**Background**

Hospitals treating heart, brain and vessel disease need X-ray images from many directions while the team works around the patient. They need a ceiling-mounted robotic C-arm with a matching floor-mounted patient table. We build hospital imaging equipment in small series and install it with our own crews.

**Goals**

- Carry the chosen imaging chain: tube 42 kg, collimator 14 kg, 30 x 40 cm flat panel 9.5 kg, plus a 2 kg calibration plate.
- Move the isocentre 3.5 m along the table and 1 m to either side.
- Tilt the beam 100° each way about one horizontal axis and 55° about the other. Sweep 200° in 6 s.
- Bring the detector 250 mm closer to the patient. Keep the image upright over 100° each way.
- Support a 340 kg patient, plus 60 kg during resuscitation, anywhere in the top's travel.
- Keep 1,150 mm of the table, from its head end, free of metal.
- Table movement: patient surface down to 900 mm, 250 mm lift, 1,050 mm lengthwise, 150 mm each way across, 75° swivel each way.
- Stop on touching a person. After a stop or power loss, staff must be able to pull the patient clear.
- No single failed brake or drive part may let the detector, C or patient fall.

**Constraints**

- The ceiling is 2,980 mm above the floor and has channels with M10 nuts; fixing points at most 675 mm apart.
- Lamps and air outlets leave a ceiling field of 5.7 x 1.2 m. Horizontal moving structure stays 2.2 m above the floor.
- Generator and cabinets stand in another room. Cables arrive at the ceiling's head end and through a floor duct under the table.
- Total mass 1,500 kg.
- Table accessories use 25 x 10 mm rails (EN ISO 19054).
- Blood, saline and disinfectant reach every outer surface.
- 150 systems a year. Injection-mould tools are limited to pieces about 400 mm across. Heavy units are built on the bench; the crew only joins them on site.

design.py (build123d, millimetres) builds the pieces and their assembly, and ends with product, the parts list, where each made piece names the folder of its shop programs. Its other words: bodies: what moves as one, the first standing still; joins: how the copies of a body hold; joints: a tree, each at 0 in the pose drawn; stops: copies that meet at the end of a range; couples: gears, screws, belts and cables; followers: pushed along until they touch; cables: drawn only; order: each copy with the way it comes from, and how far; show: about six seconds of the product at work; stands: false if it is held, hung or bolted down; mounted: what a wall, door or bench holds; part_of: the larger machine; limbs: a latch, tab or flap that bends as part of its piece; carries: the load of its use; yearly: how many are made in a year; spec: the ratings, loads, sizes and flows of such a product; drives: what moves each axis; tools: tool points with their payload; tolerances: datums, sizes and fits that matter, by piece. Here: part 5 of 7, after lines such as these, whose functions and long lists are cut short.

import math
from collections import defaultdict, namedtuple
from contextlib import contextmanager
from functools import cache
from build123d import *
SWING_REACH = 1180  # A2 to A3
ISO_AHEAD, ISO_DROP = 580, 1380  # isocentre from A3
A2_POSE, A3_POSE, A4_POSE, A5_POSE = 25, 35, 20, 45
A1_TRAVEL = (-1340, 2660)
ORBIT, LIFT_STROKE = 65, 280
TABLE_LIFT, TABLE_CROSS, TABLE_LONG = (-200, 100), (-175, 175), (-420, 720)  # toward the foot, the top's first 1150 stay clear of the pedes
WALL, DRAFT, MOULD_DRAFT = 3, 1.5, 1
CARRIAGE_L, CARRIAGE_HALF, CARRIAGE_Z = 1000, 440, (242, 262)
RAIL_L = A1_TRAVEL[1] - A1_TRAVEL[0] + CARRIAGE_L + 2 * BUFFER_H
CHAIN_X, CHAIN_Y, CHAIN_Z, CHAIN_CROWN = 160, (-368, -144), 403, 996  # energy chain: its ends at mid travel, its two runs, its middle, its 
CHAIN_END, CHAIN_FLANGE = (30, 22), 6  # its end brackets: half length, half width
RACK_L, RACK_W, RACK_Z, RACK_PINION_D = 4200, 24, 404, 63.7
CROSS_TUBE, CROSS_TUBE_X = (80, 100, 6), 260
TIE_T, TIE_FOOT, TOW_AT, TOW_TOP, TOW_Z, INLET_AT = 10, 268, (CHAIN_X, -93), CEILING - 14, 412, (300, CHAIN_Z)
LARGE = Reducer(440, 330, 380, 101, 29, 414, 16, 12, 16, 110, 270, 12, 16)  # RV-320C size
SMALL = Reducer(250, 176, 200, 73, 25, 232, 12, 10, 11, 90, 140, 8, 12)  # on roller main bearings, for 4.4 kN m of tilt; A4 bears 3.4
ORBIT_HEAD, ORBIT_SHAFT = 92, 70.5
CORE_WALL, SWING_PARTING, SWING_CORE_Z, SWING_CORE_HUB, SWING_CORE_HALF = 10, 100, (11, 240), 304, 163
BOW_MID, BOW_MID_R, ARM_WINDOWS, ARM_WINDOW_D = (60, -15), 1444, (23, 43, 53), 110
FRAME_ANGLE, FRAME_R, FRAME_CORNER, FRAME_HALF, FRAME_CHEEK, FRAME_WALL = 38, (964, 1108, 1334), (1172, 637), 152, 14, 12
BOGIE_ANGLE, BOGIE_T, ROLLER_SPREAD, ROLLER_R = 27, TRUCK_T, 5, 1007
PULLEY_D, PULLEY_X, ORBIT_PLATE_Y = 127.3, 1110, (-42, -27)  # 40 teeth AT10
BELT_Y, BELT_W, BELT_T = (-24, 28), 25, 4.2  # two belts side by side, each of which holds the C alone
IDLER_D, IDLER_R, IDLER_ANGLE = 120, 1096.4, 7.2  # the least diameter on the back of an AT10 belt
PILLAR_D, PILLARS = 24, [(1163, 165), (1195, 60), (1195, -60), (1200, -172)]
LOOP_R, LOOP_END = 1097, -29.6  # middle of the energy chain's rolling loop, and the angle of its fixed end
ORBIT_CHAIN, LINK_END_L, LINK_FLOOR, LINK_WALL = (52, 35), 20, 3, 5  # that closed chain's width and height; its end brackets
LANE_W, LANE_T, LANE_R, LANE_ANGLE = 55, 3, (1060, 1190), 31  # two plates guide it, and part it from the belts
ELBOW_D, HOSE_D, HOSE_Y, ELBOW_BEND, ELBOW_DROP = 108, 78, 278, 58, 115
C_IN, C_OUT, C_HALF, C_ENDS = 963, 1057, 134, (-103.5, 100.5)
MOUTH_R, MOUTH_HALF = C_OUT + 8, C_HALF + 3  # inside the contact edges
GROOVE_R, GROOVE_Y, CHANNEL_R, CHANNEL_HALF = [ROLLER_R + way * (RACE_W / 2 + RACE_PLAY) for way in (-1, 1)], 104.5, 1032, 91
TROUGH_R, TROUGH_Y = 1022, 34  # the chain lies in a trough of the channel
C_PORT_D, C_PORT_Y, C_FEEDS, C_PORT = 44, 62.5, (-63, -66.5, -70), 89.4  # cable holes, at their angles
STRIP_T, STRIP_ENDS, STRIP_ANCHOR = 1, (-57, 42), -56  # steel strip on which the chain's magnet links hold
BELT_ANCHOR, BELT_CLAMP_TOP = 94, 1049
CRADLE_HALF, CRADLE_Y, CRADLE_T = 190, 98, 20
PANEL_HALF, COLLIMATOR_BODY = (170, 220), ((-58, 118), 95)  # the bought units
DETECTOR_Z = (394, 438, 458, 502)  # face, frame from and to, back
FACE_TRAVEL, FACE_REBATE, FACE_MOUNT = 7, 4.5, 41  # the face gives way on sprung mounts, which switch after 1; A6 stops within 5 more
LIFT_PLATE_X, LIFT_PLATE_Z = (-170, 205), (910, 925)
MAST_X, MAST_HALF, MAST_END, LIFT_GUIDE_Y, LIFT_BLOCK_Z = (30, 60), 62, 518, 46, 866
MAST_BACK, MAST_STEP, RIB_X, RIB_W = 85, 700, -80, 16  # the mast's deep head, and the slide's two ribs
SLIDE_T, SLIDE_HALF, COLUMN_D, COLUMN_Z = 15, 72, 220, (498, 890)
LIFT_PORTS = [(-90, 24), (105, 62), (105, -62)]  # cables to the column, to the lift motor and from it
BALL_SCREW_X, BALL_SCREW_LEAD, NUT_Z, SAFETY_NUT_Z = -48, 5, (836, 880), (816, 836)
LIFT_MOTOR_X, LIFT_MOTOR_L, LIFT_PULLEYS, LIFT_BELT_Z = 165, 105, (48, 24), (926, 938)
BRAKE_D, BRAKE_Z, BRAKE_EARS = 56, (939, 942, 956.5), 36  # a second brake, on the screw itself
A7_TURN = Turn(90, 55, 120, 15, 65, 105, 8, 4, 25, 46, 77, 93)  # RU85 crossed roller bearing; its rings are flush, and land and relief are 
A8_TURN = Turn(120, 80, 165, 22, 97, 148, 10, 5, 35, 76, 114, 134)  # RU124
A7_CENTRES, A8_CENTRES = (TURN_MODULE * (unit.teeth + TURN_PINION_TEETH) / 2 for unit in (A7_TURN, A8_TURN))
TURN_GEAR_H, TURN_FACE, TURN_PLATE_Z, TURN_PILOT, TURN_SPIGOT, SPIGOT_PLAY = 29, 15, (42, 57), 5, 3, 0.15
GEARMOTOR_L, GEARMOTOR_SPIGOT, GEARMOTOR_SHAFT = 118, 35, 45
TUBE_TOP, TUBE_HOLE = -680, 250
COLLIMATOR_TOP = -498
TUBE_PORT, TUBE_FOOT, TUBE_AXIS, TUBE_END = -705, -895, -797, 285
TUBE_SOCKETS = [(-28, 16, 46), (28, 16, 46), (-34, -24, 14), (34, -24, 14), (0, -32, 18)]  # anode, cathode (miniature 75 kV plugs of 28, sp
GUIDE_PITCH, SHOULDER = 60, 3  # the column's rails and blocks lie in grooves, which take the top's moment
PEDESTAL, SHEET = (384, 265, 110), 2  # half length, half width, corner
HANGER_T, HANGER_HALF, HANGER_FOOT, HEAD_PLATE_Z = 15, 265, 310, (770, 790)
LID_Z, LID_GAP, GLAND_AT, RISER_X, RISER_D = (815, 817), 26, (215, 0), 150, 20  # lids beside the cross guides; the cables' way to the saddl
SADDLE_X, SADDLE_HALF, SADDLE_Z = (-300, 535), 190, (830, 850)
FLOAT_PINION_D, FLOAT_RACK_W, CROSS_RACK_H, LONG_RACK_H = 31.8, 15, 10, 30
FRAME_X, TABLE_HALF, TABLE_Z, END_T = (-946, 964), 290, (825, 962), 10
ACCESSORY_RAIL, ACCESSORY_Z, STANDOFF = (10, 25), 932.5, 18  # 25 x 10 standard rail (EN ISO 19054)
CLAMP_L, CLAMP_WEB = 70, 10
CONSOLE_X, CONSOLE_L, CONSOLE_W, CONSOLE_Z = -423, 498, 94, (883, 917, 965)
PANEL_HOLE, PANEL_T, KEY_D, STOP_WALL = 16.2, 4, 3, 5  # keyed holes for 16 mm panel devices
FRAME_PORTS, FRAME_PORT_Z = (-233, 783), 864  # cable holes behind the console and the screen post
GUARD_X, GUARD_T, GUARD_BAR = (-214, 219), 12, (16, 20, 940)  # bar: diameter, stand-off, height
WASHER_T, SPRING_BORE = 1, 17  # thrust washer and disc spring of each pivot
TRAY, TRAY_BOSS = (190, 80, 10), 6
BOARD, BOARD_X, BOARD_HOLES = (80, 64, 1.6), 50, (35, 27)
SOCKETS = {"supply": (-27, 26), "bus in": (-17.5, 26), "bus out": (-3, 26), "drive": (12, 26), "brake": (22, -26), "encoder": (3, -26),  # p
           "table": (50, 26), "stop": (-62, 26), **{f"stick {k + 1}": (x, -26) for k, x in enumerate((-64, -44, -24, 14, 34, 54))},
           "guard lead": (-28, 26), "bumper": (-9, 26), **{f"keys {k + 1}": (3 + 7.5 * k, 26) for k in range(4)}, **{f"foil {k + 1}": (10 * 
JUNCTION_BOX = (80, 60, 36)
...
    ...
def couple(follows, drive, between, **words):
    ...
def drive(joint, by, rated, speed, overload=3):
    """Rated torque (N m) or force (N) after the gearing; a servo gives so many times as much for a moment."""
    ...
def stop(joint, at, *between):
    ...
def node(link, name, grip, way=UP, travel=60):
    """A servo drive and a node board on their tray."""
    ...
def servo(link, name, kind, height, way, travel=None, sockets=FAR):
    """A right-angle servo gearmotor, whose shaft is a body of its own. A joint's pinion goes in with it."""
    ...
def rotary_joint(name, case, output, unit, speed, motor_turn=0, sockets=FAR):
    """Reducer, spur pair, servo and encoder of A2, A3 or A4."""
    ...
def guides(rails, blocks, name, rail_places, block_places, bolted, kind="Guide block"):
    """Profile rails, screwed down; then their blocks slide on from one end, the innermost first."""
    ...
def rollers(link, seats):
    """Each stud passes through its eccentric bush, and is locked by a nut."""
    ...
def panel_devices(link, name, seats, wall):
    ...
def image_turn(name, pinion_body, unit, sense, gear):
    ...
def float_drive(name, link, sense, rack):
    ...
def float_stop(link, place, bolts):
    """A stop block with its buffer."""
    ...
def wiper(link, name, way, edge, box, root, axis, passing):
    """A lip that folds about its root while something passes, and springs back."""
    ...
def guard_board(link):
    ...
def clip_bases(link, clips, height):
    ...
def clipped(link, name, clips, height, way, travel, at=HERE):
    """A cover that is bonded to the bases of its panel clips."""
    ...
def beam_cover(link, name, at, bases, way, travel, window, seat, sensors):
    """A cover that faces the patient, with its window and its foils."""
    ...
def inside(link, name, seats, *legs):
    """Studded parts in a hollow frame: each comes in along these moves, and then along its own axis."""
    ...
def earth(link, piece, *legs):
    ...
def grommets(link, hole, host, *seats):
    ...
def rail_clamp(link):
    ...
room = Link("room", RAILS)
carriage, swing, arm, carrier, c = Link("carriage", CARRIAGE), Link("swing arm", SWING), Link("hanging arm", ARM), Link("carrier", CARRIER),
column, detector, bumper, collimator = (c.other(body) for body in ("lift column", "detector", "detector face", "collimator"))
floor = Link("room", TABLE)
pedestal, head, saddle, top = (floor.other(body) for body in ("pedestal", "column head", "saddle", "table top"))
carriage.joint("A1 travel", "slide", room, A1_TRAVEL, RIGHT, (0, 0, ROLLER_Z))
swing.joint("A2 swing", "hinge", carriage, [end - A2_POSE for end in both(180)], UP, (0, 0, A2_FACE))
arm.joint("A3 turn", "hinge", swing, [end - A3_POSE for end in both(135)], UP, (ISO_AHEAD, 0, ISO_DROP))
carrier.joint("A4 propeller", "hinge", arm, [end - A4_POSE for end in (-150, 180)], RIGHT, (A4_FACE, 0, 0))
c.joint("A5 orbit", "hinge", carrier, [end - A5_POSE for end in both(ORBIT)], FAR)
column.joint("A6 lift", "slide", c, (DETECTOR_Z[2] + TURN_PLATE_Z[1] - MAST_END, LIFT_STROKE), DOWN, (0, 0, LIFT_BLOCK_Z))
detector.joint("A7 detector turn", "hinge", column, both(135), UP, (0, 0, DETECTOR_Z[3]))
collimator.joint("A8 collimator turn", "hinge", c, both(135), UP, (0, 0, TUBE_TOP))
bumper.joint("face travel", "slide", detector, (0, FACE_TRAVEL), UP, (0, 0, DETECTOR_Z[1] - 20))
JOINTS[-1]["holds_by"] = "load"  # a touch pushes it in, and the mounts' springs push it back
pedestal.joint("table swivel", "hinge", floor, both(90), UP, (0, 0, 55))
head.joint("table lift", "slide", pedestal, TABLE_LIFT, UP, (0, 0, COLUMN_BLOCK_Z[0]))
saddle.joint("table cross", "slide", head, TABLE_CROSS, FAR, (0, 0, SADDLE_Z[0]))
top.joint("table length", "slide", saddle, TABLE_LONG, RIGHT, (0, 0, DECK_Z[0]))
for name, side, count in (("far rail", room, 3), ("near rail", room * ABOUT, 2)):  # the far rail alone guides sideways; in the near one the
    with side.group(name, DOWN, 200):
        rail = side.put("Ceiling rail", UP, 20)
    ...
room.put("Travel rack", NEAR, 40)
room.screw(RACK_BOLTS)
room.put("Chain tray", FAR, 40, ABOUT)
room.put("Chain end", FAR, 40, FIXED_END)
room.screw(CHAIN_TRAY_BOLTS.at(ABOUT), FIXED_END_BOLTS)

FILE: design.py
# ---- Carriage, A1, and swing arm: rolled in together
with carriage.group("carriage", LEFT, RAIL_L / 2):
    plate = carriage.put("Carriage plate", UP, 20)
    bars = [carriage.put("Truck bar", UP, 20, side, weld=plate) for side in (HERE, ABOUT)]
    for x in both(CROSS_TUBE_X):
        carriage.put("Cross tube", UP, 120, Pos(x, 0, CARRIAGE_Z[1] + CROSS_TUBE[1] / 2), weld=[plate, *bars])
    carriage.put("Travel bracket", UP, 120, weld=plate)
    carriage.put("Tow arm", UP, 120, Pos(*TOW_AT), weld=plate)
    carriage.fit("Rail standoff", [seat * Pos(Z=-MOVING_END_BOLTS.grip) for seat in MOVING_END_BOLTS.seats], 20)
    carriage.put("Chain end", NEAR, 20, MOVING_END)
    carriage.screw(MOVING_END_BOLTS)
    grommets(carriage, GROMMET_D, plate, CAMERA_PORT)
    earth(carriage, "Carriage plate")
    rollers(carriage, [side * seat for side in (HERE, ABOUT) for seat in ROLLERS])
    carriage.fit("Side roller", SIDE_ROLLERS.seats, 30)
    *by, wheel = servo(carriage * A1_MOTOR, "A1 pinion", "Travel", 120, UP, 65, UP)
    couple("A1 pinion", "A1 travel", (wheel, "Travel rack-1"), ratio=360 / (math.pi * RACK_PINION_D), unit=True)
    drive("A1 travel", by, 2000, 300)  # 2.4 N m x 30 x 0.9 on a radius of 31.85; the rack's screws have the play that sets the mesh
    node(carriage * CARRIAGE_TRAY, "carriage", 20, [(0, 0, 10), (0, -200, 0), (0, 0, 200)], None)
    carriage.put("Depth camera", DOWN, 20, CARRIAGE_CAMERA)
    carriage.screw(CAMERA_BOLTS.at(CARRIAGE_CAMERA))

    # The swing arm, with the drives of A2 and A3, is bolted on while the carriage is open from above
    carriage.put("Diamond pin", DOWN, 30, A2_OUTPUT * dowel_seat(LARGE), press=plate)
    with swing.group("swing arm", DOWN, 100):
        swing.put("Swing arm core", UP, 20)
        for k, place in enumerate(SWING_TRAYS):
            node(swing * place, f"A{k + 2}", CORE_WALL, [(0, 0, 60), (60, 0, 0), (0, 0, 200)], None)
        inside(swing, "Bundle clamp", SWING_CLAMPS.seats, (0, -10, 200))
        earth(swing, "Swing arm core", (0, 0, 200))
        rotary_joint("A2 swing", swing * A2_CASE, carriage * A2_OUTPUT, LARGE, 15, 90)
        rotary_joint("A3 turn", swing * A3_CASE, arm * A3_OUTPUT, SMALL, 20)
        cover = swing.put("Swing arm cover", [(0, 0, -6), (-10, 0, -200)])
        swing.put("Swing arm end cap", DOWN, 210)
        swing.put("Hub lid", UP, 80)
        swing.put("Swing arm lid", UP, 80)
        swing.screw(SWING_COVER_BOLTS, SWING_CAP_BOLTS, HUB_LID_BOLTS, SWING_LID_BOLTS)
        magnets = swing.fit("Pot magnet", PANEL_MAGNETS.seats, 30)
        swing.put("Light ring", DOWN, 20, glue=cover)
        with swing.group("round panel", DOWN, 20):
            swing.put("Weld stud", UP, 10, PANEL_STUD, weld=swing.put("Round panel", UP, 20, magnet=magnets))  # its earth lead is its tether
    carriage.screw(A2_BOLTS.at(A2_OUTPUT))
for name, end, limit, bar in (("foot tie", room * TIE, A1_TRAVEL[1], bars[1]), ("head tie", room * ABOUT * TIE, A1_TRAVEL[0], bars[0])):
    with end.group(name, RIGHT, 50):
        end.put("End tie", RIGHT, 20)
        stop("A1 travel", limit, bar, end.fit("Buffer", BUFFERS.seats, 20)[0])
        end.put("Depth camera", DOWN, 20, TIE_CAMERA)
        end.screw(CAMERA_BOLTS.at(TIE_CAMERA))
        if limit < 0:
            end.put("Connector", RIGHT, 20, CONNECTOR)
            end.screw(CONNECTOR_BOLTS.at(CONNECTOR))
            earth(end, "End tie")
    end.screw(TIE_BOLTS)

# ---- Hanging arm, with the drive of A4
with arm.group("hanging arm", DOWN, 60):
    core = arm.put("Hanging arm core", UP, 20)
    node(arm * ARM_TRAY, "A4", CORE_WALL, [(0, 0, 60), (0, -250, 0)], None)
    for seat, angle in zip(ARM_CLAMPS.seats, (ARM_WINDOWS[-1], ARM_WINDOWS[0])):
        x, z = polar(BOW_MID_R, angle, BOW_MID)
        inside(arm, "Bundle clamp", [seat], (x - seat.position.X, 0, z - seat.position.Z), (0, 320, 0))
    earth(arm, "Hanging arm core", (150, 0, 0))
    rotary_joint("A4 propeller", arm * A4_CASE, carrier * A4_OUTPUT, SMALL, 40, sockets=NEAR)
    arm.put("Head plate", UP, 30)
    arm.screw(HEAD_PLATE_BOLTS)
    arm.put("Diamond pin", UP, 30, A3_OUTPUT * dowel_seat(SMALL), press=core)
arm.screw(A3_BOLTS.at(A3_OUTPUT))

# ---- Carrier, with the drive of A5
with carrier.group("carrier", LEFT, 60):
    frame = carrier.put("Carrier frame", UP, 20)
    carrier.put("Diamond pin", RIGHT, 30, A4_OUTPUT * dowel_seat(SMALL), press=frame)
    for name, seat in zip(("Dowel", "Diamond pin"), BOGIE_DOWELS):
        carrier.fit(name, [bogie * seat * Pos(Z=-DOWEL_DEPTH) * Rot(Z=90) for bogie in BOGIES], 30, press=frame)
    node(carrier * CARRIER_TRAY, "A5", FRAME_CHEEK, [(0, 0, 60), (0, -350, 0)], None)
    earth(carrier, "Carrier frame", (-350, 0, 0))
    inside(carrier, "Bundle clamp", CARRIER_CLAMPS.seats, (-450, 0, 0))
    for name, place in (("Junction box", JUNCTION), ("Converter", CONVERTER)):
        (carrier * place).put(name, [(0, 0, 20), (0, -350, 0)])
    carrier.screw(JUNCTION_BOLTS.at(JUNCTION, CONVERTER))
carrier.screw(A4_BOLTS.at(A4_OUTPUT))
with carrier.group("chain lane", LEFT, 350):
    carrier.put("Chain guide", UP, 20, Pos(Y=LANE_Y[0] - LANE_Y[1]))
    carrier.fit("Spacer 55", on_side(LANE_POINTS, LANE_Y[0]), 20)
    carrier.fit("Nut M5", under(on_side(LANE_POINTS, LANE_Y[0] - LANE_T)), 20)
    carrier.put("Orbit chain end", FAR, 20, CARRIER_LINK_END)
    carrier.put("Chain guide", FAR, 20)
    carrier.fit("Spacer 45", on_side(LANE_POINTS, LANE_Y[1]), 20)
    carrier.screw(LINK_SIDE_BOLTS.at(CARRIER_LINK_END))
carrier.screw(LANE_BOLTS)
with carrier.group("orbit drive", LEFT, 350):
    carrier.put("Orbit drive plate", UP, 20)
    carrier.fit("Pillar", on_side(PILLARS, ORBIT_PLATE_Y[0]), 20)
    carrier.screw(ORBIT_PLATE_BOLTS)
    *by, _ = servo(carrier * A5_MOTOR, "A5 pinion", "Orbit", ORBIT_HEAD, UP, 65)
    carrier.fit("Belt idler", IDLERS.seats, 50)
    carrier.fit("Read head", [ORBIT_READ_HEAD], 20)
    carrier.screw(READ_HEAD_BOLTS.at(ORBIT_READ_HEAD))
    COUPLES.append({"follows": "A5 pinion", "drive": "A5 orbit", "ratio": -(2 * CHANNEL_R + BELT_T) / PULLEY_D, "cable": True})  # by the two open belts
    drive("A5 orbit", by, 1400, 25, 2.5)  # 2.4 N m x 40 x 0.9 x 16.25; each belt bears 4.2 kN, and the C's weight pulls 0.6
carrier.screw(PILLAR_BOLTS)

# ---- The C, and the rollers that it runs in
in_groove, in_channel = defaultdict(list), defaultdict(list)  # what passes under the lips at the carrier's lower (0) and upper (1) end
with carrier.group("C", LEFT, 250):
    profile = c.put("C profile", UP, 20)
    for near, side in enumerate((c, c * FLIP)):
        side.put("Race", FAR, 40, FLIP)
        side.screw(RACE_BOLTS)
        for end, place in enumerate(STOP_BLOCKS):  # the rollers meet the buffers just past the range
            seat = side * place
            in_groove[end ^ near, near] = [seat.put("Orbit stop", UP, 40), *seat.screw(STOP_BOLTS), *seat.fit("Stop buffer", STOP_PAD.seats, 12)]
    c.put("Orbit scale", RIGHT, 120, glue=profile)
    c.put("Chain strip", RIGHT, 60)
    c.fit("Orbit chain end", [C_LINK_END], 40)
    c.screw(LINK_END_BOLTS.at(C_LINK_END), STRIP_BOLTS)
    grommets(c, C_PORT_D, profile, *C_PORTS)
    earth(c, "C profile")
    clipped(c, "Trough lid", TROUGH_CLIPS, 34, Link("", TROUGH_CLIPS.seats[0]).way(UP), 60)
    for end, place in zip((1, 0), BELT_CLAMPS):
        in_channel[end] = [(c * place).put("Belt clamp", RIGHT, 40), *(c * place).screw(*BELT_CLAMP_BOLTS)]
    c_caps = [clipped(c * place, name, C_CAP_CLIPS, 22, UP, 40) for name, place in zip(("C cap tube end", "C cap detector end"), C_CAPS)]
for k, place in enumerate(BOGIES):
    bogie = carrier * place
    with bogie.group(f"bogie {k + 1}", UP, 60):
        bogie.put("Roller bogie", UP, 20)
        rollers(bogie, BOGIE_ROLLERS)
    bogie.screw(BOGIE_BOLTS)
for place in (CARRIER_END, FLIP * CARRIER_END):
    (carrier * place).put("Carrier end", [(0, 0, 10), (190, 0, 0), (0, -500 if place is CARRIER_END else 500, 0)])
    carrier.screw(CARRIER_END_BOLTS.at(place), travel=70)
for end, place, face, name, host in zip((1, 0), MOUTHS, LIPS, ("Upper channel lip", "Lower channel lip"), ("Carrier end-1", "Carrier end-2")):
    for near, side in enumerate((HERE, FLIP)):
        edge = (carrier * place * side).put("Groove edge", FAR, 50, glue=host)
        wiper(carrier * face * side, "Groove lip", FAR, edge, [(C_IN, RACE_Y), (C_OUT, MOUTH_HALF - 1)], (ROLLER_R, MOUTH_HALF - 1, 0), RIGHT if end ^ near else LEFT, [*in_groove[end, near], c_caps[end]])
    edge = (carrier * place).put("Channel edge", RIGHT, 60, glue=host)
    wiper(carrier * face, name, RIGHT, edge, [(TROUGH_R, -C_HALF), (MOUTH_R - 3, C_HALF)], (MOUTH_R - 3, 0, 0), NEAR if end else FAR, [*in_channel[end], c_caps[end]])

# ---- Tube and collimator, A8
for side in (HERE, ABOUT):
    c.put("Tube cradle rail", UP, 40, side * FLIP * Pos(Y=CRADLE_Y))
c.put("X-ray tube", UP, 60)
c.screw(TUBE_BOLTS, travel=250)
c.fit("Spacer 45", TUBE_SPACERS.at(HERE, ABOUT).seats, 20)
earth(c, "X-ray tube", (60, 60, 0))
gear = c.put("Collimator gear", UP, 30, A8_BASE)
with c.group("tube cover", NEAR, 280):
    cover = c.put("Tube cover near", NEAR, 20)
    for name in ("Nose gasket", "Tail gasket"):
        c.put(name, FAR, 10, glue=cover)
covers = cover, c.put("Tube cover far", FAR, 280)
c.screw(TUBE_COVER_BOLTS.at(HERE, ABOUT))
c.put("Drip collar", UP, 40, glue=covers)
with c.group("collimator turn", UP, 60):
    grommets(collimator, GROMMET_D, collimator.put("Collimator plate", UP, 20, ABOUT), ABOUT * COLLIMATOR_PORT)
    c.step([c.copy("Collimator outer ring", A8_BASE), collimator.copy("Collimator inner ring", A8_BASE)], DOWN, 30)
    collimator.screw(inner_ring_bolts(A8_TURN).at(A8_BASE))
c.screw(outer_ring_bolts(A8_TURN).at(A8_BASE))
image_turn("A8 collimator turn", collimator * A8_BASE, A8_TURN, 1, gear)
collimator.put("Collimator", UP, 140)
collimator.screw(COLLIMATOR_BOLTS, travel=170)
guard_board(collimator * COLLIMATOR_GUARD)
beam_cover(collimator, "Collimator cover", HERE, clip_bases(collimator, COLLIMATOR_CLIPS, 15), UP, 160, "Exit window", Pos(Z=COLLIMATOR_TOP) * FLIP, COLLIMATOR_SENSORS)

# ---- Detector lift, A6
for y in both(CRADLE_Y):
    c.put("Lift cradle rail", DOWN, 40, Pos(Y=y))
screw, lift_shaft = c.other("A6 screw") * Pos(X=BALL_SCREW_X), c.other("A6 motor") * A6_MOTOR
screw.joint("A6 screw", "hinge", c, at=(0, 0, LIFT_PLATE_Z[0]))
lift_shaft.joint("A6 motor", "hinge", c, axis=DOWN)

with c.group("lift", DOWN, 60):
    grommets(c, GROMMET_D, c.put("Lift plate", UP, 20), *(Pos(*port, LIFT_PLATE_Z[1]) for port in LIFT_PORTS))
    earth(c, "Lift plate")
    with c.group("mast", DOWN, 30):
        c.put("Lift mast", UP, 20)
        guides(c, column, "Lift guide", LIFT_GUIDES, LIFT_BLOCKS, LIFT_GUIDE_L - 50)
        c.fit("End switch", END_SWITCHES, 20)
        c.screw(END_SWITCH_BOLTS.at(*END_SWITCHES))
    c.screw(MAST_BOLTS)
    _, spindle, nut, safety_nut = c.step([c.copy("Screw support"), screw.copy("Ball screw"), column.copy("Ball nut"), column.copy("Safety nut")], DOWN, 450)
    c.screw(SUPPORT_BOLTS)
    by = c.step([c.copy("Lift motor", A6_MOTOR), lift_shaft.copy("Lift motor shaft")], DOWN, 50)
    c.screw(LIFT_MOTOR_BOLTS.at(A6_MOTOR))
    large = screw.put("Screw pulley", UP, 20, Pos(Z=LIFT_BELT_Z[0]), glue=spindle)
    small = lift_shaft.put("Motor pulley", DOWN, 20, Pos(Z=LIFT_PLATE_Z[0] - LIFT_BELT_Z[1]), glue=by[1])
    couple("A6 screw", "A6 lift", (spindle, nut), ratio=360 / BALL_SCREW_LEAD, unit=True)
    couple("A6 motor", "A6 screw", (small, large), belt=c.wind("Lift belt", "wound"))  # an endless belt, slipped on as the motor goes in
    drive("A6 lift", by, 1350, 100)  # 0.64 N m x 2 on a lead of 5, x 0.85
    c.fit("Spacer 14", BRAKE_SPACERS.seats, 20)
    c.step([c.copy("Screw brake", Pos(X=BALL_SCREW_X)), screw.copy("Screw brake hub", glue=spindle)], UP, 30)  # 1.3 N m, where the detector's weight gives 0.2
    c.screw(BRAKE_BOLTS.at(Pos(X=BALL_SCREW_X)))
    column.put("Lift slide", DOWN, 420)
    column.screw(block_bolts(SLIDE_T).at(*LIFT_BLOCKS), NUT_BOLTS)
    column.put("Switch flag", LEFT, 40, FLAG)
    column.screw(FLAG_BOLTS.at(FLAG))
    with column.group("column plate", DOWN, 140):
        column_plate = column.put("Column plate", UP, 20)
        image_turn("A7 detector turn", column * A7_BASE, A7_TURN, -1, "Turn gear-1")
    column.screw(SLIDE_BOLTS.at(A7_BASE))
    column.put("Column sleeve", DOWN, 450)
    column.screw(SLEEVE_BOLTS)
    stop("A6 lift", JOINTS[5]["range"][0], column_plate, "Lift mast-1")
    stop("A6 lift", LIFT_STROKE, safety_nut, spindle)
c.screw(LIFT_BOLTS, travel=520)
clipped(c, "Lift cover near", LIFT_CLIPS[0], 15, NEAR, 160)
bases = clip_bases(c, LIFT_CLIPS[1], 15)
with c.group("lift cover", FAR, 160):
    c.put("Lift cover far", FAR, 20, glue=bases)
    panel_devices(c, "Release button", [RETRACT_SEAT], WALL)

# ---- Detector, A7
with detector.group("detector frame", DOWN, 60):
    detector.put("Detector frame", UP, 20)
    detector.put("Turn gear", UP, 30, A7_BASE)
    detector.step([detector.copy("Turn outer ring", A7_BASE), column.copy("Turn inner ring", A7_BASE)], UP, 30)
    detector.screw(outer_ring_bolts(A7_TURN).at(A7_BASE))
    earth(detector, "Detector frame")
    guard_board(detector * DETECTOR_GUARD)
    back = clipped(detector, "Detector back", BACK_CLIPS, 41, UP, 60, Pos(Z=DETECTOR_Z[2]))
    detector.fit("Keypad", KEYPADS, 10, glue=back)
column.screw(inner_ring_bolts(A7_TURN).at(A7_BASE), travel=110)
detector.put("Flat panel", DOWN, 40)
detector.screw(PANEL_BOLTS)
detector.put("Scatter grid", DOWN, 40)
detector.fit("Knurled screw", GRID_SCREWS.seats, 20)
mounts, plungers = zip(*(detector.step([detector.copy("Face mount", seat), bumper.copy("Face plunger", seat)], DOWN, 20) for seat in FACE_MOUNTS.seats))
for end in (0, FACE_TRAVEL):
    stop("face travel", end, plungers[0], mounts[0])
beam_cover(bumper, "Detector face", DETECTOR_FACE, plungers, DOWN, 60, "Entrance window", Pos(Z=DETECTOR_Z[0]), DETECTOR_SENSORS)

# ---- Covers of the carrier and the hanging arm
clipped(carrier, "Carrier cover", BOGIE_CLIP.at(*BOGIES[:2]), 18, NEAR, 50)
clipped(carrier, "Drive shell near", SHELL_CLIPS[0], 15, NEAR, 200)
elbows = carrier.fit("Hose elbow", ELBOWS, 40)
carrier.screw(ELBOW_BOLTS.at(*ELBOWS), travel=2 * FRAME_HALF + 30)  # through the hatches in the far cheek
carrier.wind("Hose", "threaded", glue=elbows)
clipped(carrier, "Drive shell far", SHELL_CLIPS[1], 15, [(0, 60, 0), (-7, 100, -4), (-30, 45, -20), (0, 300, -200)], None)
clipped(carrier, "Carrier cover", BOGIE_CLIP.at(*BOGIES[2:]), 18, FAR, 50, FLIP)
arm_covers = [clipped(arm, name, clips, 15, way, 200) for name, way, clips in zip(("Arm cover near", "Arm cover far"), (NEAR, FAR), ARM_CLIPS)]
arm.put("Head hood", [(100, 0, 100)], glue=arm_covers[0])  # comes off with this cover


# ---- Table: built aside, and pushed in from the foot end
def build_pedestal():
    floor.put("Base plate", UP, 20)
    drive("table swivel", floor.step([floor.copy("Slew housing"), pedestal.copy("Slew ring")], UP, 60), 300, 6, 1.5)
    floor.screw(SLEW_BOLTS)
    with pedestal.group("pedestal", UP, 60):
        pedestal.put("Turntable", UP, 20)
        for name, side in (("far", HERE), ("near", ABOUT)):
            with pedestal.group(name + " upright", UP, 70):
                (pedestal * side).put("Upright", UP, 20)
                guides(pedestal * side, head * side, "Column guide", COLUMN_GUIDES, COLUMN_BLOCKS, COLUMN_GUIDE_L, "Roller block")
            pedestal.screw(UPRIGHT_BOLTS.at(side))
        for end in (pedestal, pedestal * ABOUT):
            end.put("Upright wall", RIGHT, 20)
            end.screw(UPRIGHT_WALL_BOLTS)
            end.put("Shroud post", UP, 30)
            end.screw(POST_BOLTS)
        node(pedestal * TABLE_TRAY, "table", 20, UP, 500)
        pedestal.put("Connector", UP, 500, TABLE_CONNECTOR)
        pedestal.screw(CONNECTOR_BOLTS.at(TABLE_CONNECTOR))
        earth(pedestal, "Turntable", (0, 0, 480))
        inside(pedestal, "Fuse box", [FUSE_BOX], (0, 0, 360))
        pedestal.screw(FUSE_BOX_BOLTS)
        pedestal.fit("Spacer 22", TRIM_SPACERS.seats, 20)
        pedestal.put("Base trim", DOWN, 30)
        pedestal.screw(TRIM_BOLTS)
    pedestal.screw(TURNTABLE_BOLTS)
    by = pedestal.step([pedestal.copy("Lift cylinder"), head.copy("Lift rod")], UP, 500)
    pedestal.screw(CYLINDER_BOLTS)
    drive("table lift", by, 10000, 30, 1.5)  # 2.4 N m x 4 on a lead of 5, x 0.85
    for end in TABLE_LIFT:
        stop("table lift", end, *by)
    for side in (HERE, ABOUT):
        (head * side).put("Hanger", FAR, 40)
        head.screw(block_bolts(HANGER_T - SHOULDER).at(*COLUMN_BLOCKS).at(side))
    for end in (head, head * ABOUT):
        end.put("Hanger wall", RIGHT, 20)
        end.screw(HANGER_WALL_BOLTS)
    pedestal.put("Foot shroud near", NEAR, 270)
    pedestal.put("Foot shroud far", FAR, 270)
    pedestal.screw(SHROUD_BOLTS["foot"].at(HERE, ABOUT))
    for side in (HERE, ABOUT):
        (pedestal * side).put("Middle shroud", NEAR, 270)  # this tier stands still
    pedestal.screw(SHROUD_BOLTS["middle"].at(HERE, ABOUT))


def build_floats():
    with head.group("column head", UP, 520):
        head_plate = head.put("Column head", UP, 20)
        earth(head, "Column head")
        head.fit("Cable gland", [GLAND_PORT], 12, press=head_plate)
        float_drive("table cross", head * CROSS_MOTOR, -1, "Cross rack-1")
        buffers = [float_stop(head, place, CROSS_STOP_BOLTS) for place in CROSS_STOPS]
    head.screw(HANGER_BOLTS.at(HERE, ABOUT), HEAD_BOLTS.at(HERE, ABOUT), ROD_BOLTS)
    guides(head, saddle, "Cross guide", CROSS_GUIDES, CROSS_BLOCKS, CROSS_GUIDE_L)
    for name, half in (("near", head), ("far", head * ABOUT)):
        with half.group(name + " side cover", NEAR, 310):
            cap = head.put("Column cap " + name, UP, 20)
            bellows = half.put("Bellows", DOWN, 60, glue=cap)
            with half.group(name + " top shroud", DOWN, 60):
                sheet = half.put("Top shroud", UP, 20, glue=bellows)
                half.put("Weld stud", FAR, 20, SHROUD_STUD, weld=sheet)
                if half is head:
                    half.fit("Bonding pin", [BONDING_PIN], 10, weld=sheet)
            half.put("Safety edge", DOWN, 30, glue=sheet)
            half.put("Seam strap", LEFT, 20)
            half.screw(STRAP_BOLTS[1])
    head.screw(SHROUD_BOLTS["cap"].at(HERE, ABOUT), STRAP_BOLTS[0].at(HERE, ABOUT))
    head.fit("Spacer 25", LID_SPACERS.seats, 40)
    for name in ("Head end lid", "Middle lid", "Foot end lid"):
        head.put(name, UP, 60)
    head.screw(*LID_BOLTS.values())
    with saddle.group("saddle", UP, 150):
        saddle_plate = saddle.put("Saddle", UP, 20)
        grommets(saddle, GROMMET_D, saddle_plate, SADDLE_PORT)
        grommets(saddle, RISER_D + 4, saddle_plate, Pos(RISER_X, 0, SADDLE_Z[1]))
        saddle.put("Cross rack", DOWN, 20, CROSS_RACK)
        saddle.screw(float_rack_bolts(CROSS_RACK_L, CROSS_RACK_H).at(CROSS_RACK))
        cross_dog, long_dog = saddle.fit("Stop dog", DOGS, 20)
        saddle.screw(DOG_BOLTS.at(*DOGS))
        for place in LONG_BLOCKS:
            saddle.put("Long guide block", UP, 20, place)
        saddle.screw(SADDLE_BOLTS)
        float_drive("table length", saddle * LONG_MOTOR, 1, "Length rack-1")
        saddle.fit("Spacer 125", BOX_SPACERS.seats, 20)
        with saddle.group("drive box", DOWN, 130):
            box = saddle.put("Drive box", DOWN, 20)
            panel_devices(saddle, "Release button", [RELEASE_SEAT], WALL)
        saddle.screw(BOX_BOLTS)
        saddle.fit("Box flap", [BOX_FLAP], 10, glue=box)
    saddle.screw(block_bolts(20).at(*CROSS_BLOCKS))
    for end, buffer in zip(TABLE_CROSS, buffers):
        stop("table cross", end, buffer, cross_dog)
    return long_dog


def build_top(dog):
    with top.group("deck", RIGHT, 1600):
        top.put("Deck", UP, 20)
        top.fit("Length guide", LONG_GUIDES, 30)
        earth(top, "Deck")
        top.put("Length rack", DOWN, 20, LONG_RACK)
        top.screw(LONG_GUIDE_BOLTS.at(*LONG_GUIDES), float_rack_bolts(LONG_RACK_L, LONG_RACK_H).at(LONG_RACK))
        stop("table length", TABLE_LONG[0], float_stop(top, LONG_STOPS[0], LONG_STOP_BOLTS), dog)
        top.put("Frame side far", FAR, 80)
        grommets(top, PORT_D, top.put("Frame side near", NEAR, 80), *on_side([(x, FRAME_PORT_Z) for x in FRAME_PORTS], -TABLE_HALF))
        top.screw(DECK_BOLTS.at(HERE, Pos(X=sum(FRAME_X)) * ABOUT))
    stop("table length", TABLE_LONG[1], float_stop(top, LONG_STOPS[1], LONG_STOP_BOLTS), dog)
    top.put("Frame end", RIGHT, 20)
    top.screw(END_BOLTS.at(HERE, Pos(Y=-552)))
    board = top.put("Table top", UP, 80)
    top.screw(TOP_BOLTS)
    top.put("Foot cover", UP, 30, glue=board)
    for name, blocks, side in (("Side rail", SIDE_BLOCKS, top), ("Side rail", SIDE_BLOCKS, top * Pos(Z=2 * ACCESSORY_Z) * FLIP), ("Foot rail", FOOT_BLOCKS, top)):
        side.fit("Rail block", blocks, 20)
        side.put(name, Link("", blocks[0]).way(UP), 20)
        side.screw(RAIL_BLOCK_BOLTS.at(*blocks))
    strips = top.fit("Hook strip", HOOK_STRIPS, 10, glue=board)
    with top.group("mattress", UP, 60):
        base = top.put("Mattress base", UP, 20, glue=strips[1:])
        top.put("Mattress", UP, 60, glue=base)
        top.put("Mattress cover", UP, 60, sew=base)
    top.put("Head rest", UP, 60, glue=strips[0])


def build_controls():
    console, post = top * CONSOLE, top * SCREEN_POST
    with console.group("console", LEFT, 720):
        console.put("Console top", UP, 20)
        panel_devices(console, "Pan handle", STICK_SEATS[:1], PANEL_T)
        panel_devices(console, "Joystick", STICK_SEATS[1:], PANEL_T)
        for place in GUARDS:
            console.put("Guard post", NEAR, 20, place)
        console.screw(GUARD_BOLTS.at(*GUARDS))
        console.put("Guard bar", NEAR, 40, facing((GUARD_X[0] + GUARD_T / 2, -CONSOLE_W - GUARD_BAR[1], GUARD_BAR[2]), RIGHT))
        console.screw(BAR_BOLTS)
        for place in CONSOLE_CLAMPS:
            rail_clamp(console * place)
        with console.group("console base", DOWN, 60):
            grommets(console, PORT_D, console.put("Console base", UP, 20), CONSOLE_PORT)
            console.put("Console board", UP, 40, CONSOLE_BOARD)
            console.screw(CONSOLE_BOARD_BOLTS.at(CONSOLE_BOARD))
            console.fit("Stop guard", [STOP_SEAT], 20)
            panel_devices(console, "Stop button", [STOP_SEAT * Pos(Z=SHEET)], STOP_WALL + SHEET)
        console.screw(CONSOLE_BOLTS)
    console.screw(CLAMP_SCREW.at(*CONSOLE_CLAMPS))
    with post.group("screen post", RIGHT, 260):
        post.put("Screen post", UP, 20)
        rail_clamp(post * Pos(Y=CLAMP_WEB))
    post.screw(CLAMP_SCREW.at(Pos(Y=CLAMP_WEB)))
    below = top
    for body, name, place in (("lower link", "Screen link", SCREEN_LINKS[0]), ("upper link", "Screen link", SCREEN_LINKS[1]), ("screen", "Screen head", SCREEN_HEAD)):
        pivot, link = below * place, top.other(body) * place
        link.joint(body + " pivot", "hinge", below)  # turns as far as its cable lets it
        JOINTS[-1]["holds_by"] = [pivot.put("Thrust washer", UP, 20, Pos(Z=-WASHER_T)), link.put(name, UP, 20)]  # 1 kN from the disc spring: 3 N m
        pivot.put("Disc spring", UP, 200, PIVOT_HOLE.seats[0])
        pivot.screw(PIVOT_BOLT, travel=200)
        below = top.other(body)
    screen = link * SCREEN_FACE
    with screen.group("screen", UP, 30):
        screen.put("Screen glass", UP, 10, glue=screen.put("Touchscreen", UP, 20))
    for seat in VESA_BOLTS.seats:
        screen.screw(Bolts(VESA_BOLTS.size, VESA_BOLTS.length, VESA_BOLTS.grip, [seat]))


with floor.group("table", RIGHT, 2600):
    build_pedestal()
    build_top(build_floats())
    build_controls()

# ================================================================ Cables
#
# Supply rails, from the cabinets in the equipment room to the connectors on the head tie and in the table's foot.
# The cabinet holds the isolating transformer, the contactor and a fuse for each rail:
#   320 V DC, 20 A   drive bus      six servo drives (10 A, 20 A peak); 2.5 mm2 in the power cable, as is the protective earth
#   48 V DC, 15 A    small drives   A6 (200 W), A7 and A8 (60 W each), both floats (100 W each); 1.5 mm2. The cabinet's battery buffers it
#   48 V DC, 3 A     table swivel   100 W; 0.5 mm2, in a lead of its own from the cabinet
#   24 V DC, 12 A    control        ceiling 3.5 A (node boards, brakes of 0.5 A, light ring), table 2.8 A (node board, four brakes, console); 1.5 mm2
#   25 V DC, 10 A    the C          from the converter in the carrier, on the drive bus: collimator, flat panel, guard boards, brakes of A6 to A8,
#                                   6.2 A in all; 23.5 V or more reach them
#   24 V DC, 2 A     release        from the cabinet's battery, by a pole of the table's connector, through the release button, to both floats; 0.5 mm2
#   PoE, 25 W        Ethernet       a Cat 6 lead each for the touchscreen and the three depth cameras, from the cabinet's switch
#   125 kV, 1 A      generator      X-ray tube, by an anode and a cathode cable; a stator cable; two hoses for its coolant
# The generator's cables, the hoses and the panel's fibre only pass the head connector; they are drawn to end there
# Power cable (all rails and earth) and bus cable (CAN and two stop channels) run from node to node: carriage, A2, A3, A4, A5.
# Both end in the carrier's junction box, which feeds the converter and joins 48 V and 25 V with the bus in two hybrid leads. Each thin lead has its own fuses:
#   junction box   lift lead (0.75 mm2): 48 V 6 A, 25 V 4 A; collimator lead (0.5 mm2): 48 V 2 A, 25 V 4 A; converter: 320 V 2 A
#   fuse box       each float lead (0.5 mm2): 48 V 3 A, 24 V 1 A; console lead (0.25 mm2): 24 V 1 A
#   A1 to A5 and table lift motors (7 A peak)   the servo drive on their tray, by a motor lead and an encoder lead
#   their brakes                                the brake output of the node board, by two cores that join the motor lead
#   ring encoders of A2 to A4, tape of A5       the encoder input of the node board; a slack or jumped belt shows against the motor's count
#   A6, A7 and the flat panel                   one hybrid lead (48 V and 25 V, a return for each, CAN, stop, guard, earth) from the junction box, looped on
#   collimator and A8                           the other hybrid lead, looped on
#   floats and swivel                           hybrid leads from the table's fuse box and from the cabinet; these three and A6 to A8 have built-in drives with brake outputs
#   table lift's screw brake                    the safe brake output of the table's servo drive, apart from the motor's brake
#   A6 screw brake                              the brake output of the A6 drive, beside the motor's own brake
#   A6 end switches, safety edges               the inputs of the A6 drive and of the cross float's drive
#   keypads, proximity foils, face mounts       a socket each on the guard board of the detector or the collimator, at the end of its hybrid lead
#   contact edges at the carrier's ends         three plugged together at each end, and a lead from there to the junction box
#   guard cable                                 two channels from each guard board, and the contact edges, from the junction box to the cabinet's
#                                               safety controller, which opens both stop channels when one drops, and then allows only the way back
#   light ring                                  24 V from the A2 node board
#   console board                               six cores from the table's fuse box: 24 V, return, CAN and the two stop channels
#   joysticks, pan handle                       a socket each on the console board: 5 V, two axes, enable contact, return
#   stop button                                 its two break contacts are the source of the stop channels: 24 V from the console board
#                                               passes them, the table's connector, the safety controller and the head connector to every node and
#                                               built-in drive. Pressed, it drops their relays: torque off, brakes on
#   release button, under the drive box         while held it frees both floats, stop or no stop, and the top is pulled out from under the C
#   release button, on the lift housing         the rescue input of the A6 drive: while held, the detector backs off at 20 mm/s, on the battery if need be
#   X-ray tube and C                            an earth conductor of 6 mm2 in one length from the head connector: 0.05 ohm
#   each metal link, and the round panel        a green and yellow lead to a stud of its own
# Every motor has an absolute multi-turn encoder, so no axis needs homing.
# Slack: energy chains in the tray (A1) and in the carrier (A5); rolling loops in the lift column (A6), under the collimator (A8), in the
# pedestal, under its lid and under the deck; a twisting length in each hollow axis. The cable ties are left off

CABLES = []
BLACK, ORANGE, GREEN, GREY, EARTH_LEAD = (f"{colour} rubber" for colour in ("black", "orange", "green", "light grey", "#9bb820"))
BEND, BUNDLE_BEND = 3.2, 45  # radius of a lead's bends in diameters, and of the bundle's in mm
Station = namedtuple("Station", "body point bend")

# A strand's place in the round bundle (radius, angle), in the chain on the C (aside, rise), and in its hole in the C (feed, across, along).
# In the chain a shelf and dividers part them. The high-voltage cables take the outer tier, at a radius of 63: they are X-ray cables made to flex at 4 diameters
Strand = namedtuple("Strand", "d finish radius angle aside rise feed across along", defaults=[0] * 5)
ANODE, CATHODE = Strand(14, GREY, 10.2, 0, -14.5, 7.5, 0, -9, -9.5), Strand(14, GREY, 10.2, 185, 2, 7.5, 0, 5.2, -9.5)
FLOW, BACK_FLOW = Strand(10, GREY, 12.1, 119, 16.5, 5.5, 1, 13, -4), Strand(10, GREY, 12.2, 70, 17.3, 22, 1, 7, -13.5)
STATOR, FIBRE = Strand(8, GREY, 3.6, 92, 6.8, 21, 1, 2, -4), Strand(5, GREY, 14.7, 40, -19.2, 24.6, 2, -10, -3)
LIFT_LEAD, COLLIMATOR_LEAD = Strand(8, GREY, 10.7, 265, -11.2, 21, 2, 8, -3), Strand(7, GREY, 13.7, 311, -2.2, 21, 1, -5, -9)

TUBE_EARTH, GUARD, CAMERA_LEAD = Strand(5, EARTH_LEAD, 15.4, 228, -19.2, 19.5, 1, -15, -5), Strand(4, GREEN, 15.6, 149), Strand(5, BLACK, 21, 45)
POWER, BUS = LIFT_LEAD._replace(d=13, finish=BLACK), COLLIMATOR_LEAD._replace(finish=GREEN)  # these two lie there as far as the A5 node
TERMINALS = {"in": (23, -28), "out": (23, -13), "motor": (23, 1), "encoder": (23, 11), "control": (26, 20), "24 V": (26, 27), "earth": (10, 28), "brake": (12, 1), "screw brake": (12, 14)}  # on a servo drive


def via(link, *points):
    return [Station(link.body, Vector(link.point(point)), 0) for point in points]


def plug(link, x=0, y=0, z=0, rise=35):
    """The last stretch of a cable, straight onto a terminal."""
    return via(link, (x, y, z + rise), (x, y, z))


def arc(link, r, y, angles, centre=(0, 0)):
    return via(link, *((x, y, z) for x, z in (polar(r, angle, centre) for angle in angles)))


def on_drive(tray, terminal, rise):
    x, y = TERMINALS[terminal]
    return plug(tray, DRIVE_X + x, y, TRAY[2] + DRIVE[2], rise)


def on_junction(x, y, rise):
    return plug(carrier * JUNCTION, x, y, JUNCTION_BOX[2], rise)


def on_board(board, socket, rise, pin=0):
    x, y = SOCKETS[socket]
    return plug(board, x + 2 * pin, y, BOARD[2], rise)


def on_lift_motor(x, y, rise):
    return plug(c * A6_MOTOR, x, -y, LIFT_MOTOR_L, rise)


def on_stud(link, piece, rise=14):
    return plug(link * EARTH[piece].seats[0], z=8, rise=rise)


def bent(stations, radius):
    return [station._replace(bend=radius) for station in stations]


def wrap(link, r, y, start, end, centre=(0, 0)):
    """Corners whose rounding is an arc of this radius."""
    count = math.ceil(abs(end - start) / (40 if r < 200 else 10))
    half = (end - start) / count / 2
    return bent(arc(link, r / math.cos(math.radians(half)), y, [start + (2 * k + 1) * half for k in range(count)], centre), r)


def cable(d, finish, *stretches):
    """A cable along straight stretches, with each corner rounded."""
    stations = [station for stretch in stretches for station in stretch]
    legs = [b.point - a.point for a, b in zip(stations, stations[1:])]
    cuts = [0, *((corner.bend or BEND * d) * math.tan(math.radians(a.get_angle(b)) / 2) for corner, a, b in zip(stations[1:], legs, legs[1:])), 0]
    fits = [leg.length / max(leg.length, before + after) for leg, before, after in zip(legs, cuts, cuts[1:])]
    cuts = [cut * min(fits[max(k - 1, 0):k + 1]) for k, cut in enumerate(cuts)]
    through = []
    for a, b, leg, before, after in zip(stations, stations[1:], legs, cuts, cuts[1:]):
        way = leg.normalized()
        for body, point in ((a.body, a.point + way * before), (b.body, b.point - way * after)):
            if through and math.dist(through[-1][1], tuple(point)) < 1:
                through.pop()
            through.append([body, [round(v, 2) for v in point], [round(v, 3) for v in way]])
    CABLES.append({"d": d, "finish": finish, "through": through})


def strand(place, stretch):
    """One strand of the round bundle whose middle runs along the stretch."""
    ways = [(b.point - a.point).normalized() for a, b in zip(stretch, stretch[1:])]
    side = Vector(UP).rotate(Axis((0, 0, 0), ways[0]), place.angle) * place.radius
    result = []
    for station, before, after in zip(stretch, ways[:1] + ways, ways + ways[-1:]):
        mitre = before + after
        reach = side - before * (side.dot(mitre) / before.dot(mitre))
        result.append(Station(station.body, station.point + reach, station.bend or BUNDLE_BEND))
        side = reach - after * reach.dot(after)
    return result


def in_hole(place, feed, r):
    return via(c * Rot(Y=-feed), (r, C_PORT_Y + place.across, place.along))


def orbit_loop(aside, rise, end):
    """From the fixed end of the orbit's chain round its rolling loop, and along the C to this angle."""
    inner, y = CHAIN_BED + rise, C_PORT_Y + aside
    loop = LOOP_END + (ORBIT - A5_POSE) * (CHAIN_BED + ORBIT_CHAIN[1] / 2) / (2 * LOOP_R)
    turn = wrap(carrier, LOOP_R - inner, y, loop, loop + 180, polar(LOOP_R, loop))
    return wrap(carrier, 2 * LOOP_R - inner, y, LOOP_END, loop) + turn + wrap(c, inner, y, loop + A5_POSE, end)


def through_chain(place):
    """From the carrier's last clamp across to the chain, through it, and into the strand's hole."""
    rise, feed = LINK_FLOOR + place.rise, C_FEEDS[place.feed]
    outer = 2 * LOOP_R - CHAIN_BED - rise
    turn = LOOP_END - math.degrees((LINK_END_L + 52 + place.aside) / outer)
    across = arc(carrier, outer, -86 - place.aside, [turn]) + arc(carrier, outer, C_PORT_Y + place.aside, [turn])
    return bent(across, min(BUNDLE_BEND, 55 + place.aside)) + orbit_loop(place.aside, rise, feed + 3) + in_hole(place, feed, CHAIN_BED + rise)


def travel_loop(rise=0):
    return bent(via(room, *((CHAIN_CROWN, y, CHAIN_Z + rise) for y in CHAIN_Y)), 95)


def lay_chains_and_belts():
    """These bend as the axes move. A chain is drawn by its two side bands, and a belt by its thickness"""
    for rise in both(CHAIN_END[1] - 2):
        cable(4, BLACK, via(room * FIXED_END, (CHAIN_END[0], 0, rise)), travel_loop(rise), via(carriage * MOVING_END, (-CHAIN_END[0], 0, rise)))
    for aside in both(ORBIT_CHAIN[0] / 2 - 2):
        rise, end = ORBIT_CHAIN[1] / 2, STRIP_ANCHOR + LOOP_END - LINK_END_ANGLE
        cable(4, BLACK, arc(carrier, 2 * LOOP_R - CHAIN_BED - rise, C_PORT_Y + aside, [LOOP_END]), orbit_loop(aside, rise, end), arc(c, CHAIN_BED + rise, C_PORT_Y + aside, [end]))

    # Each AT10 x 25 belt lies teeth down from clamp to clamp: up round one idler, over the pulley with 16 teeth in mesh, and down round the other.
    # It is drawn as two runs that meet on the pulley
    on_c, on_idler, on_pulley = (r + BELT_T / 2 + 0.1 for r in (CHANNEL_R, IDLER_D / 2, PULLEY_D / 2))
    idler = Vector(polar(IDLER_R, IDLER_ANGLE))
    span = Vector(PULLEY_X, 0) - idler
    leave = math.degrees(math.acos((on_idler + on_pulley) / span.length) - math.atan2(span.Y, span.X))
    for y in (BELT_Y[0] + BELT_W / 2, BELT_Y[1] - BELT_W / 2):
        for way in (-1, 1):
            cable(BELT_T, BLACK, arc(c, on_c, y, [way * BELT_ANCHOR]), wrap(c, on_c, y, way * BELT_ANCHOR, A5_POSE + way * IDLER_ANGLE),
                  wrap(carrier, on_idler, y, way * (IDLER_ANGLE - 180), -way * leave, (idler.X, way * idler.Y)),
                  wrap(carrier, on_pulley, y, way * (180 - leave), 0, (PULLEY_X, 0)), arc(carrier.other("A5 pinion"), on_pulley, y, [0], (PULLEY_X, 0)))


NODES = [carriage * CARRIAGE_TRAY, *(swing * place for place in SWING_TRAYS), arm * ARM_TRAY, carrier * CARRIER_TRAY, pedestal * TABLE_TRAY]
INLET = room * ABOUT * TIE * CONNECTOR


def lay_bundle():
    """From the head connector to the tube, the collimator and the lift; a node lies between each two stretches."""
    upper, lower = (carrier * place for place in ELBOWS)
    hose, mouth = hose_path(), HOSE_Y - FRAME_HALF
    in_swing, in_arm, in_carrier = SWING_FLOOR + CLAMP_RISE, CLAMP_RISE - ARM_WALL_Y, CLAMP_RISE - INNER_CHEEK
    stretches = [
        via(INLET, (0, 0, 0)) + via(room, (-2440, -INLET_AT[0], CHAIN_Z), (-2200, CHAIN_Y[0], CHAIN_Z), (CHAIN_X, CHAIN_Y[0], CHAIN_Z)) + travel_loop()
        + via(carriage, (CHAIN_X - 50, CHAIN_Y[1], CHAIN_Z), (0, CHAIN_Y[1], TOW_Z), (0, -60, TOW_Z)),
        via(carriage, (0, 0, TOW_Z)),
        via(carriage, (0, 0, 300)) + via(swing, (0, 0, 40), (330, 0, 45), (520, BUNDLE_Y, in_swing)),
        [],
        via(swing, (925, BUNDLE_Y, in_swing), (975, BUNDLE_Y, in_swing), (1075, BUNDLE_Y, 172), (SWING_REACH, 0, 172), (SWING_REACH, 0, 20))
        + via(arm, (ISO_AHEAD, 0, 1295)) + arc(arm, BOW_MID_R, in_arm, (60, 56, 47, 38, 30, 26), BOW_MID),
        via(arm, (1465, in_arm, 310), (1562, in_arm, 110), (1562, 0, 0), (1420, 0, 0)) + via(carrier, (1250, 0, 0), (1268, -10, 110)),
        via(carrier, (1262, -30, 230)),
        arc(carrier, 1280, in_carrier, (15.6, 18.5)) + via(upper, (0, 0, -FRAME_HALF - in_carrier), (0, 0, mouth))
        + via(carrier, *(hose @ t for t in spaced(0.02, 0.98, 75))) + via(lower, (0, 0, mouth), (0, 0, -FRAME_HALF - in_carrier)) + arc(carrier, 1165, in_carrier, (-22, -26)),
    ]
    whole_way = [station for stretch in stretches for station in stretch]
    rests = {}
    for place, hybrid, y in ((POWER, LIFT_LEAD, -15), (BUS, COLLIMATOR_LEAD, 15)):
        stations = iter(strand(place, whole_way))
        parts = [[next(stations) for _ in stretch] for stretch in stretches]
        start = []
        for tray, part, rise in zip(NODES, (parts[0], *parts[2:6]), (75, 75, 56, 48, 60)):
            inward, outward = (on_drive(tray, end, rise) if place is POWER else on_board(tray * TRAY_BOARD, "bus " + end, 55) for end in ("in", "out"))
            past_motor = tray.body == arm.body and place is POWER
            cable(place.d, place.finish, start, part, via(arm, (1440, 50, 420)) * past_motor, inward)
            start = outward[::-1] + via(arm, (1440, 30, 340)) * past_motor
        cable(place.d, place.finish, start, on_junction(-25, y, 66))
        rests[hybrid] = on_junction(20, y, 32)[::-1] + via(carrier, (1215, -70, 262 + y)) + parts[-1]
    ways = {place: (rests.get(place) or strand(place, whole_way)) + through_chain(place) for place in (ANODE, CATHODE, FLOW, BACK_FLOW, STATOR, FIBRE, LIFT_LEAD, COLLIMATOR_LEAD, TUBE_EARTH)}
    cable(GUARD.d, GUARD.finish, strand(GUARD, whole_way)[:sum(map(len, stretches[:6]))], on_junction(-8, 22, 50))
    x, y, _ = CAMERA_PORT.position
    cable(CAMERA_LEAD.d, CAMERA_LEAD.finish, strand(CAMERA_LEAD, stretches[0]), via(carriage, (-170, -40, 385), (-400, -60, 368), (x, y, 330), (x, y, 225), (x, -188, 225)))

    # Through the C to the tube; round its port in a loop, inside the drip collar, to the collimator
    for place, (y, z, _) in zip((ANODE, CATHODE, BACK_FLOW, FLOW, STATOR), TUBE_SOCKETS):
        feed, z = C_FEEDS[place.feed], TUBE_AXIS + z
        if place in (ANODE, CATHODE):
            approach = in_hole(place, feed, 895) + via(c, (325, y, z))
        else:
            approach = in_hole(place, feed, 915) + via(c, (320, y, z))
        cable(place.d, place.finish, ways[place], approach, via(c, (TUBE_END, y, z)))
    lug = c * EARTH["X-ray tube"].seats[0]
    cable(TUBE_EARTH.d, EARTH_LEAD, ways[TUBE_EARTH], in_hole(TUBE_EARTH, C_FEEDS[1], 935), via(lug, (60, 0, 5), (5, 0, 5)))
    cable(TUBE_EARTH.d, EARTH_LEAD, on_stud(c, "X-ray tube", 18)[::-1], via(lug, (130, -20, 26)), on_stud(c, "C profile", 24))
    gap, port = (TUBE_TOP + TUBE_PORT + TURN_PLATE_Z[0]) / 2, (ABOUT * COLLIMATOR_PORT).position.X
    cable(COLLIMATOR_LEAD.d, GREY, ways[COLLIMATOR_LEAD], in_hole(COLLIMATOR_LEAD, C_FEEDS[1], 935), via(c, (345, 92, -775), (250, 20, -700), (116, -55, -697), (104, 5, gap)),
          via(c, *((*polar(90, angle), gap) for angle in (35, 65, 100))), via(collimator, *((*polar(136, angle), gap) for angle in (100, 75, 50, 25))),
          via(collimator, (port, 0, gap), (port, 0, -630), (port + 22, 0, -600), (port + 22, 0, -565), (COLLIMATOR_BODY[0][1], 0, -565)))

    # Back along the C's hollow, beside those that cross it, to the lift
    to_motor = via(c, (*LIFT_PORTS[1], 946), (*LIFT_PORTS[1], 775)) + on_lift_motor(0, 14, 30)
    to_panel = via(c, (LIFT_PORTS[0][0], 62, 946)) + down_column(3.3) + via(column, (8, 27, 575)) + plug(detector, 4, 4, DETECTOR_Z[1], 85)
    for place, ending, r, y in ((LIFT_LEAD, to_motor, 985, 14), (FIBRE, to_panel, 1000, 18)):
        hollow = in_hole(place, C_FEEDS[2], r) + arc(c, r, y, (C_FEEDS[2], C_FEEDS[0] + 3)) + arc(c, 995, C_PORT_Y + place.across, spaced(C_FEEDS[0] + 11, C_PORT - 5, 18))
        cable(place.d, place.finish, ways[place], hollow, *(in_hole(place._replace(along=3), C_PORT, r) for r in (1000, 946)), ending)


def down_column(aside):
    """The rolling loop beside the ball screw, and over the slide's window."""
    x, y = LIFT_PORTS[0][0], LIFT_PORTS[0][1] + aside
    return via(c, (x, y, 946), (x, y, 580)) + via(column, (-40, y, 580), (-40, y, 765), (8, y, 765))


def lay_node_leads():
    """From each node to its board, its motor, its ring encoder and its link's earth stud."""
    motors = [Link(tray.body, at) for tray, at in zip(NODES, [PLACES["Travel motor"][0], *PLACES["Joint motor"], PLACES["Orbit motor"][0]])]
    detours = [lambda k: via(carriage, (60, 170 - 10 * k, 360)), lambda k: via(swing, (560, 10 * k - 25, 105), (300, -70 - 10 * k, 70), (60, -120 - 30 * k, 70)), lambda k: via(swing, (838 + 10 * k, -82, 93)),
               lambda k: [], lambda k: via(carrier, (1250, -70 - 10 * k, 90), (1250, -85 - 10 * k, -110 - 100 * k))]
    for tray, motor, detour in zip(NODES, motors, detours):
        for k, (d, finish, terminal, socket) in enumerate(((8, ORANGE, "motor", (53, 0, 85)), (6, GREEN, "encoder", (41, 0, 151)))):
            cable(d, finish, on_drive(tray, terminal, 26)[::-1], detour(k), plug(motor * facing(socket, RIGHT), rise=26))
    for tray in NODES:
        for terminal, socket, rise in (("24 V", "supply", 12), ("control", "drive", 20), ("brake", "brake", 14)):
            cable(3, BLACK, on_drive(tray, terminal, rise)[::-1], on_board(tray * TRAY_BOARD, socket, rise + 24))
    detours = via(swing, (680, -55, 95), (330, -40, 70)), via(swing, (930, -100, 85), (1030, -100, 135), (1240, -100, 135)), via(arm, (1535, 70, 100), (1535, 70, -50)), via(carrier, (1130, -80, 205))
    for tray, at, detour in zip(NODES[1:], PLACES["Read head"], detours):
        cable(4, BLACK, on_board(tray * TRAY_BOARD, "encoder", 45)[::-1], detour, plug(Link(tray.body, at), -52, 0, 14, 22))
    for tray, link, piece in zip(NODES[:1] + NODES[2:], (carriage, swing, arm, carrier, pedestal), ("Carriage plate", "Swing arm core", "Hanging arm core", "Carrier frame", "Turntable")):
        cable(3.5, EARTH_LEAD, on_drive(tray, "earth", 14)[::-1], on_stud(link, piece, 48))
    cable(3.5, EARTH_LEAD, on_stud(swing, "Swing arm core", 24)[::-1], via(swing, (400, -110, 50)), plug(swing * PANEL_STUD, z=6, rise=40))
    cable(3.5, EARTH_LEAD, plug(INLET * FLIP, -42, 0, 0, 22)[::-1], on_stud(room * ABOUT * TIE, "End tie"))

    # Converter, contact edges, light ring and the cameras on the ties
    for d, finish, y in ((5, ORANGE, -22), (6, BLACK, 0)):
        cable(d, finish, on_junction(32, y, 22)[::-1], plug(carrier * CONVERTER, -28, y + 18, JUNCTION_BOX[2], 22))
    for mouth, way, on_the_way in zip(MOUTHS, (1, -1), ([(1040, -70, 380)], [(1170, -130, -540), (1285, -130, -250), (1285, -130, 90), (1200, -50, 190)])):
        cable(3, BLACK, via(carrier * mouth, (MOUTH_R - 1, -70, 0), (C_OUT + 4, -70, -8 * way)), arc(carrier, C_OUT + 4, -70, [way * (FRAME_ANGLE - 2)]), via(carrier, *on_the_way), on_junction(0, -12 - 8 * way, 28))
    cable(4, BLACK, on_board(NODES[1] * TRAY_BOARD, "supply", 50, 1)[::-1], via(swing, (560, -45, 90), (235, -60, 55), (235, -60, 5), (280.5, -70, 5)))
    for end, way, y, on_the_way in ((room * ABOUT * TIE, 1, 330, []), (room * TIE, -1, -420, via(room, (2480, -420, 406), (-2480, -420, 406), (-2516, -420, 388), (-2516, -385, 388)))):
        cable(5, BLACK, via(end, (5, way * 62, 253), (5, way * 110, 253), (-12, way * 160, 262), (-12, 0.9 * y, 330), (-12, y, 360 if way > 0 else 385)), on_the_way, plug(INLET * FLIP, 36 - 6 * way, 0, 0, 24))


def lay_c_leads():
    """From the lift motor on to the A7 drive and the flat panel; brake, switches and release button."""
    motor_top, round_mast = DETECTOR_Z[2] + TURN_PLATE_Z[1] + GEARMOTOR_L, lambda z: via(column, (-1, -85, z), (68, -76, z))
    cable(6, BLACK, on_lift_motor(0, -14, 24)[::-1], via(c, (*LIFT_PORTS[2], 781), (*LIFT_PORTS[2], 946), (-90, -62, 946)), down_column(-3.3), via(column, (8, 20, 720), (-1, 0, 690)), round_mast(680), plug(column, A7_CENTRES + 6, -6, motor_top, 47))
    cable(6, BLACK, plug(column, A7_CENTRES - 6, 6, motor_top, 24)[::-1], round_mast(657)[::-1], via(column, (-1, -4, 640), (-1, -4, 540)), plug(detector, -1, -4, DETECTOR_Z[1]))
    x, y = LIFT_PORTS[2]
    cable(3, BLACK, on_lift_motor(-8, -8, 14)[::-1], via(c, (x - 5, y, 791), (x - 5, y, 950), (0, -30, 950), (BALL_SCREW_X + BRAKE_D / 2, 0, 950)))
    cable(3.5, EARTH_LEAD, on_lift_motor(14, -6, 14)[::-1], on_stud(c, "Lift plate", 111))
    cable(3.5, EARTH_LEAD, plug(detector, 50, -100, DETECTOR_Z[1], 42)[::-1], on_stud(detector, "Detector frame"))
    for k, place in enumerate(END_SWITCHES):
        y = MAST_HALF + 3 + 4 * k
        cable(3, BLACK, via(c * place, (0, 6, 3), (0, 20, 3)), via(c, (62, y, 900), (MAST_BACK + 8, y, 900), (125, y - 25, 900), (125, y - 25, 790)), on_lift_motor(-14, 4 * k, 15))
    cable(4, BLACK, via(c * RETRACT_SEAT, (0, 0, -30), (0, 0, -48)), via(c, (180, 80, 790)), on_lift_motor(14, 8, 18))
    cable(5, BLACK, via(collimator, (COLLIMATOR_BODY[0][0], 50, -560), (-A8_CENTRES, 50, -560), (-A8_CENTRES, 18, -560)))
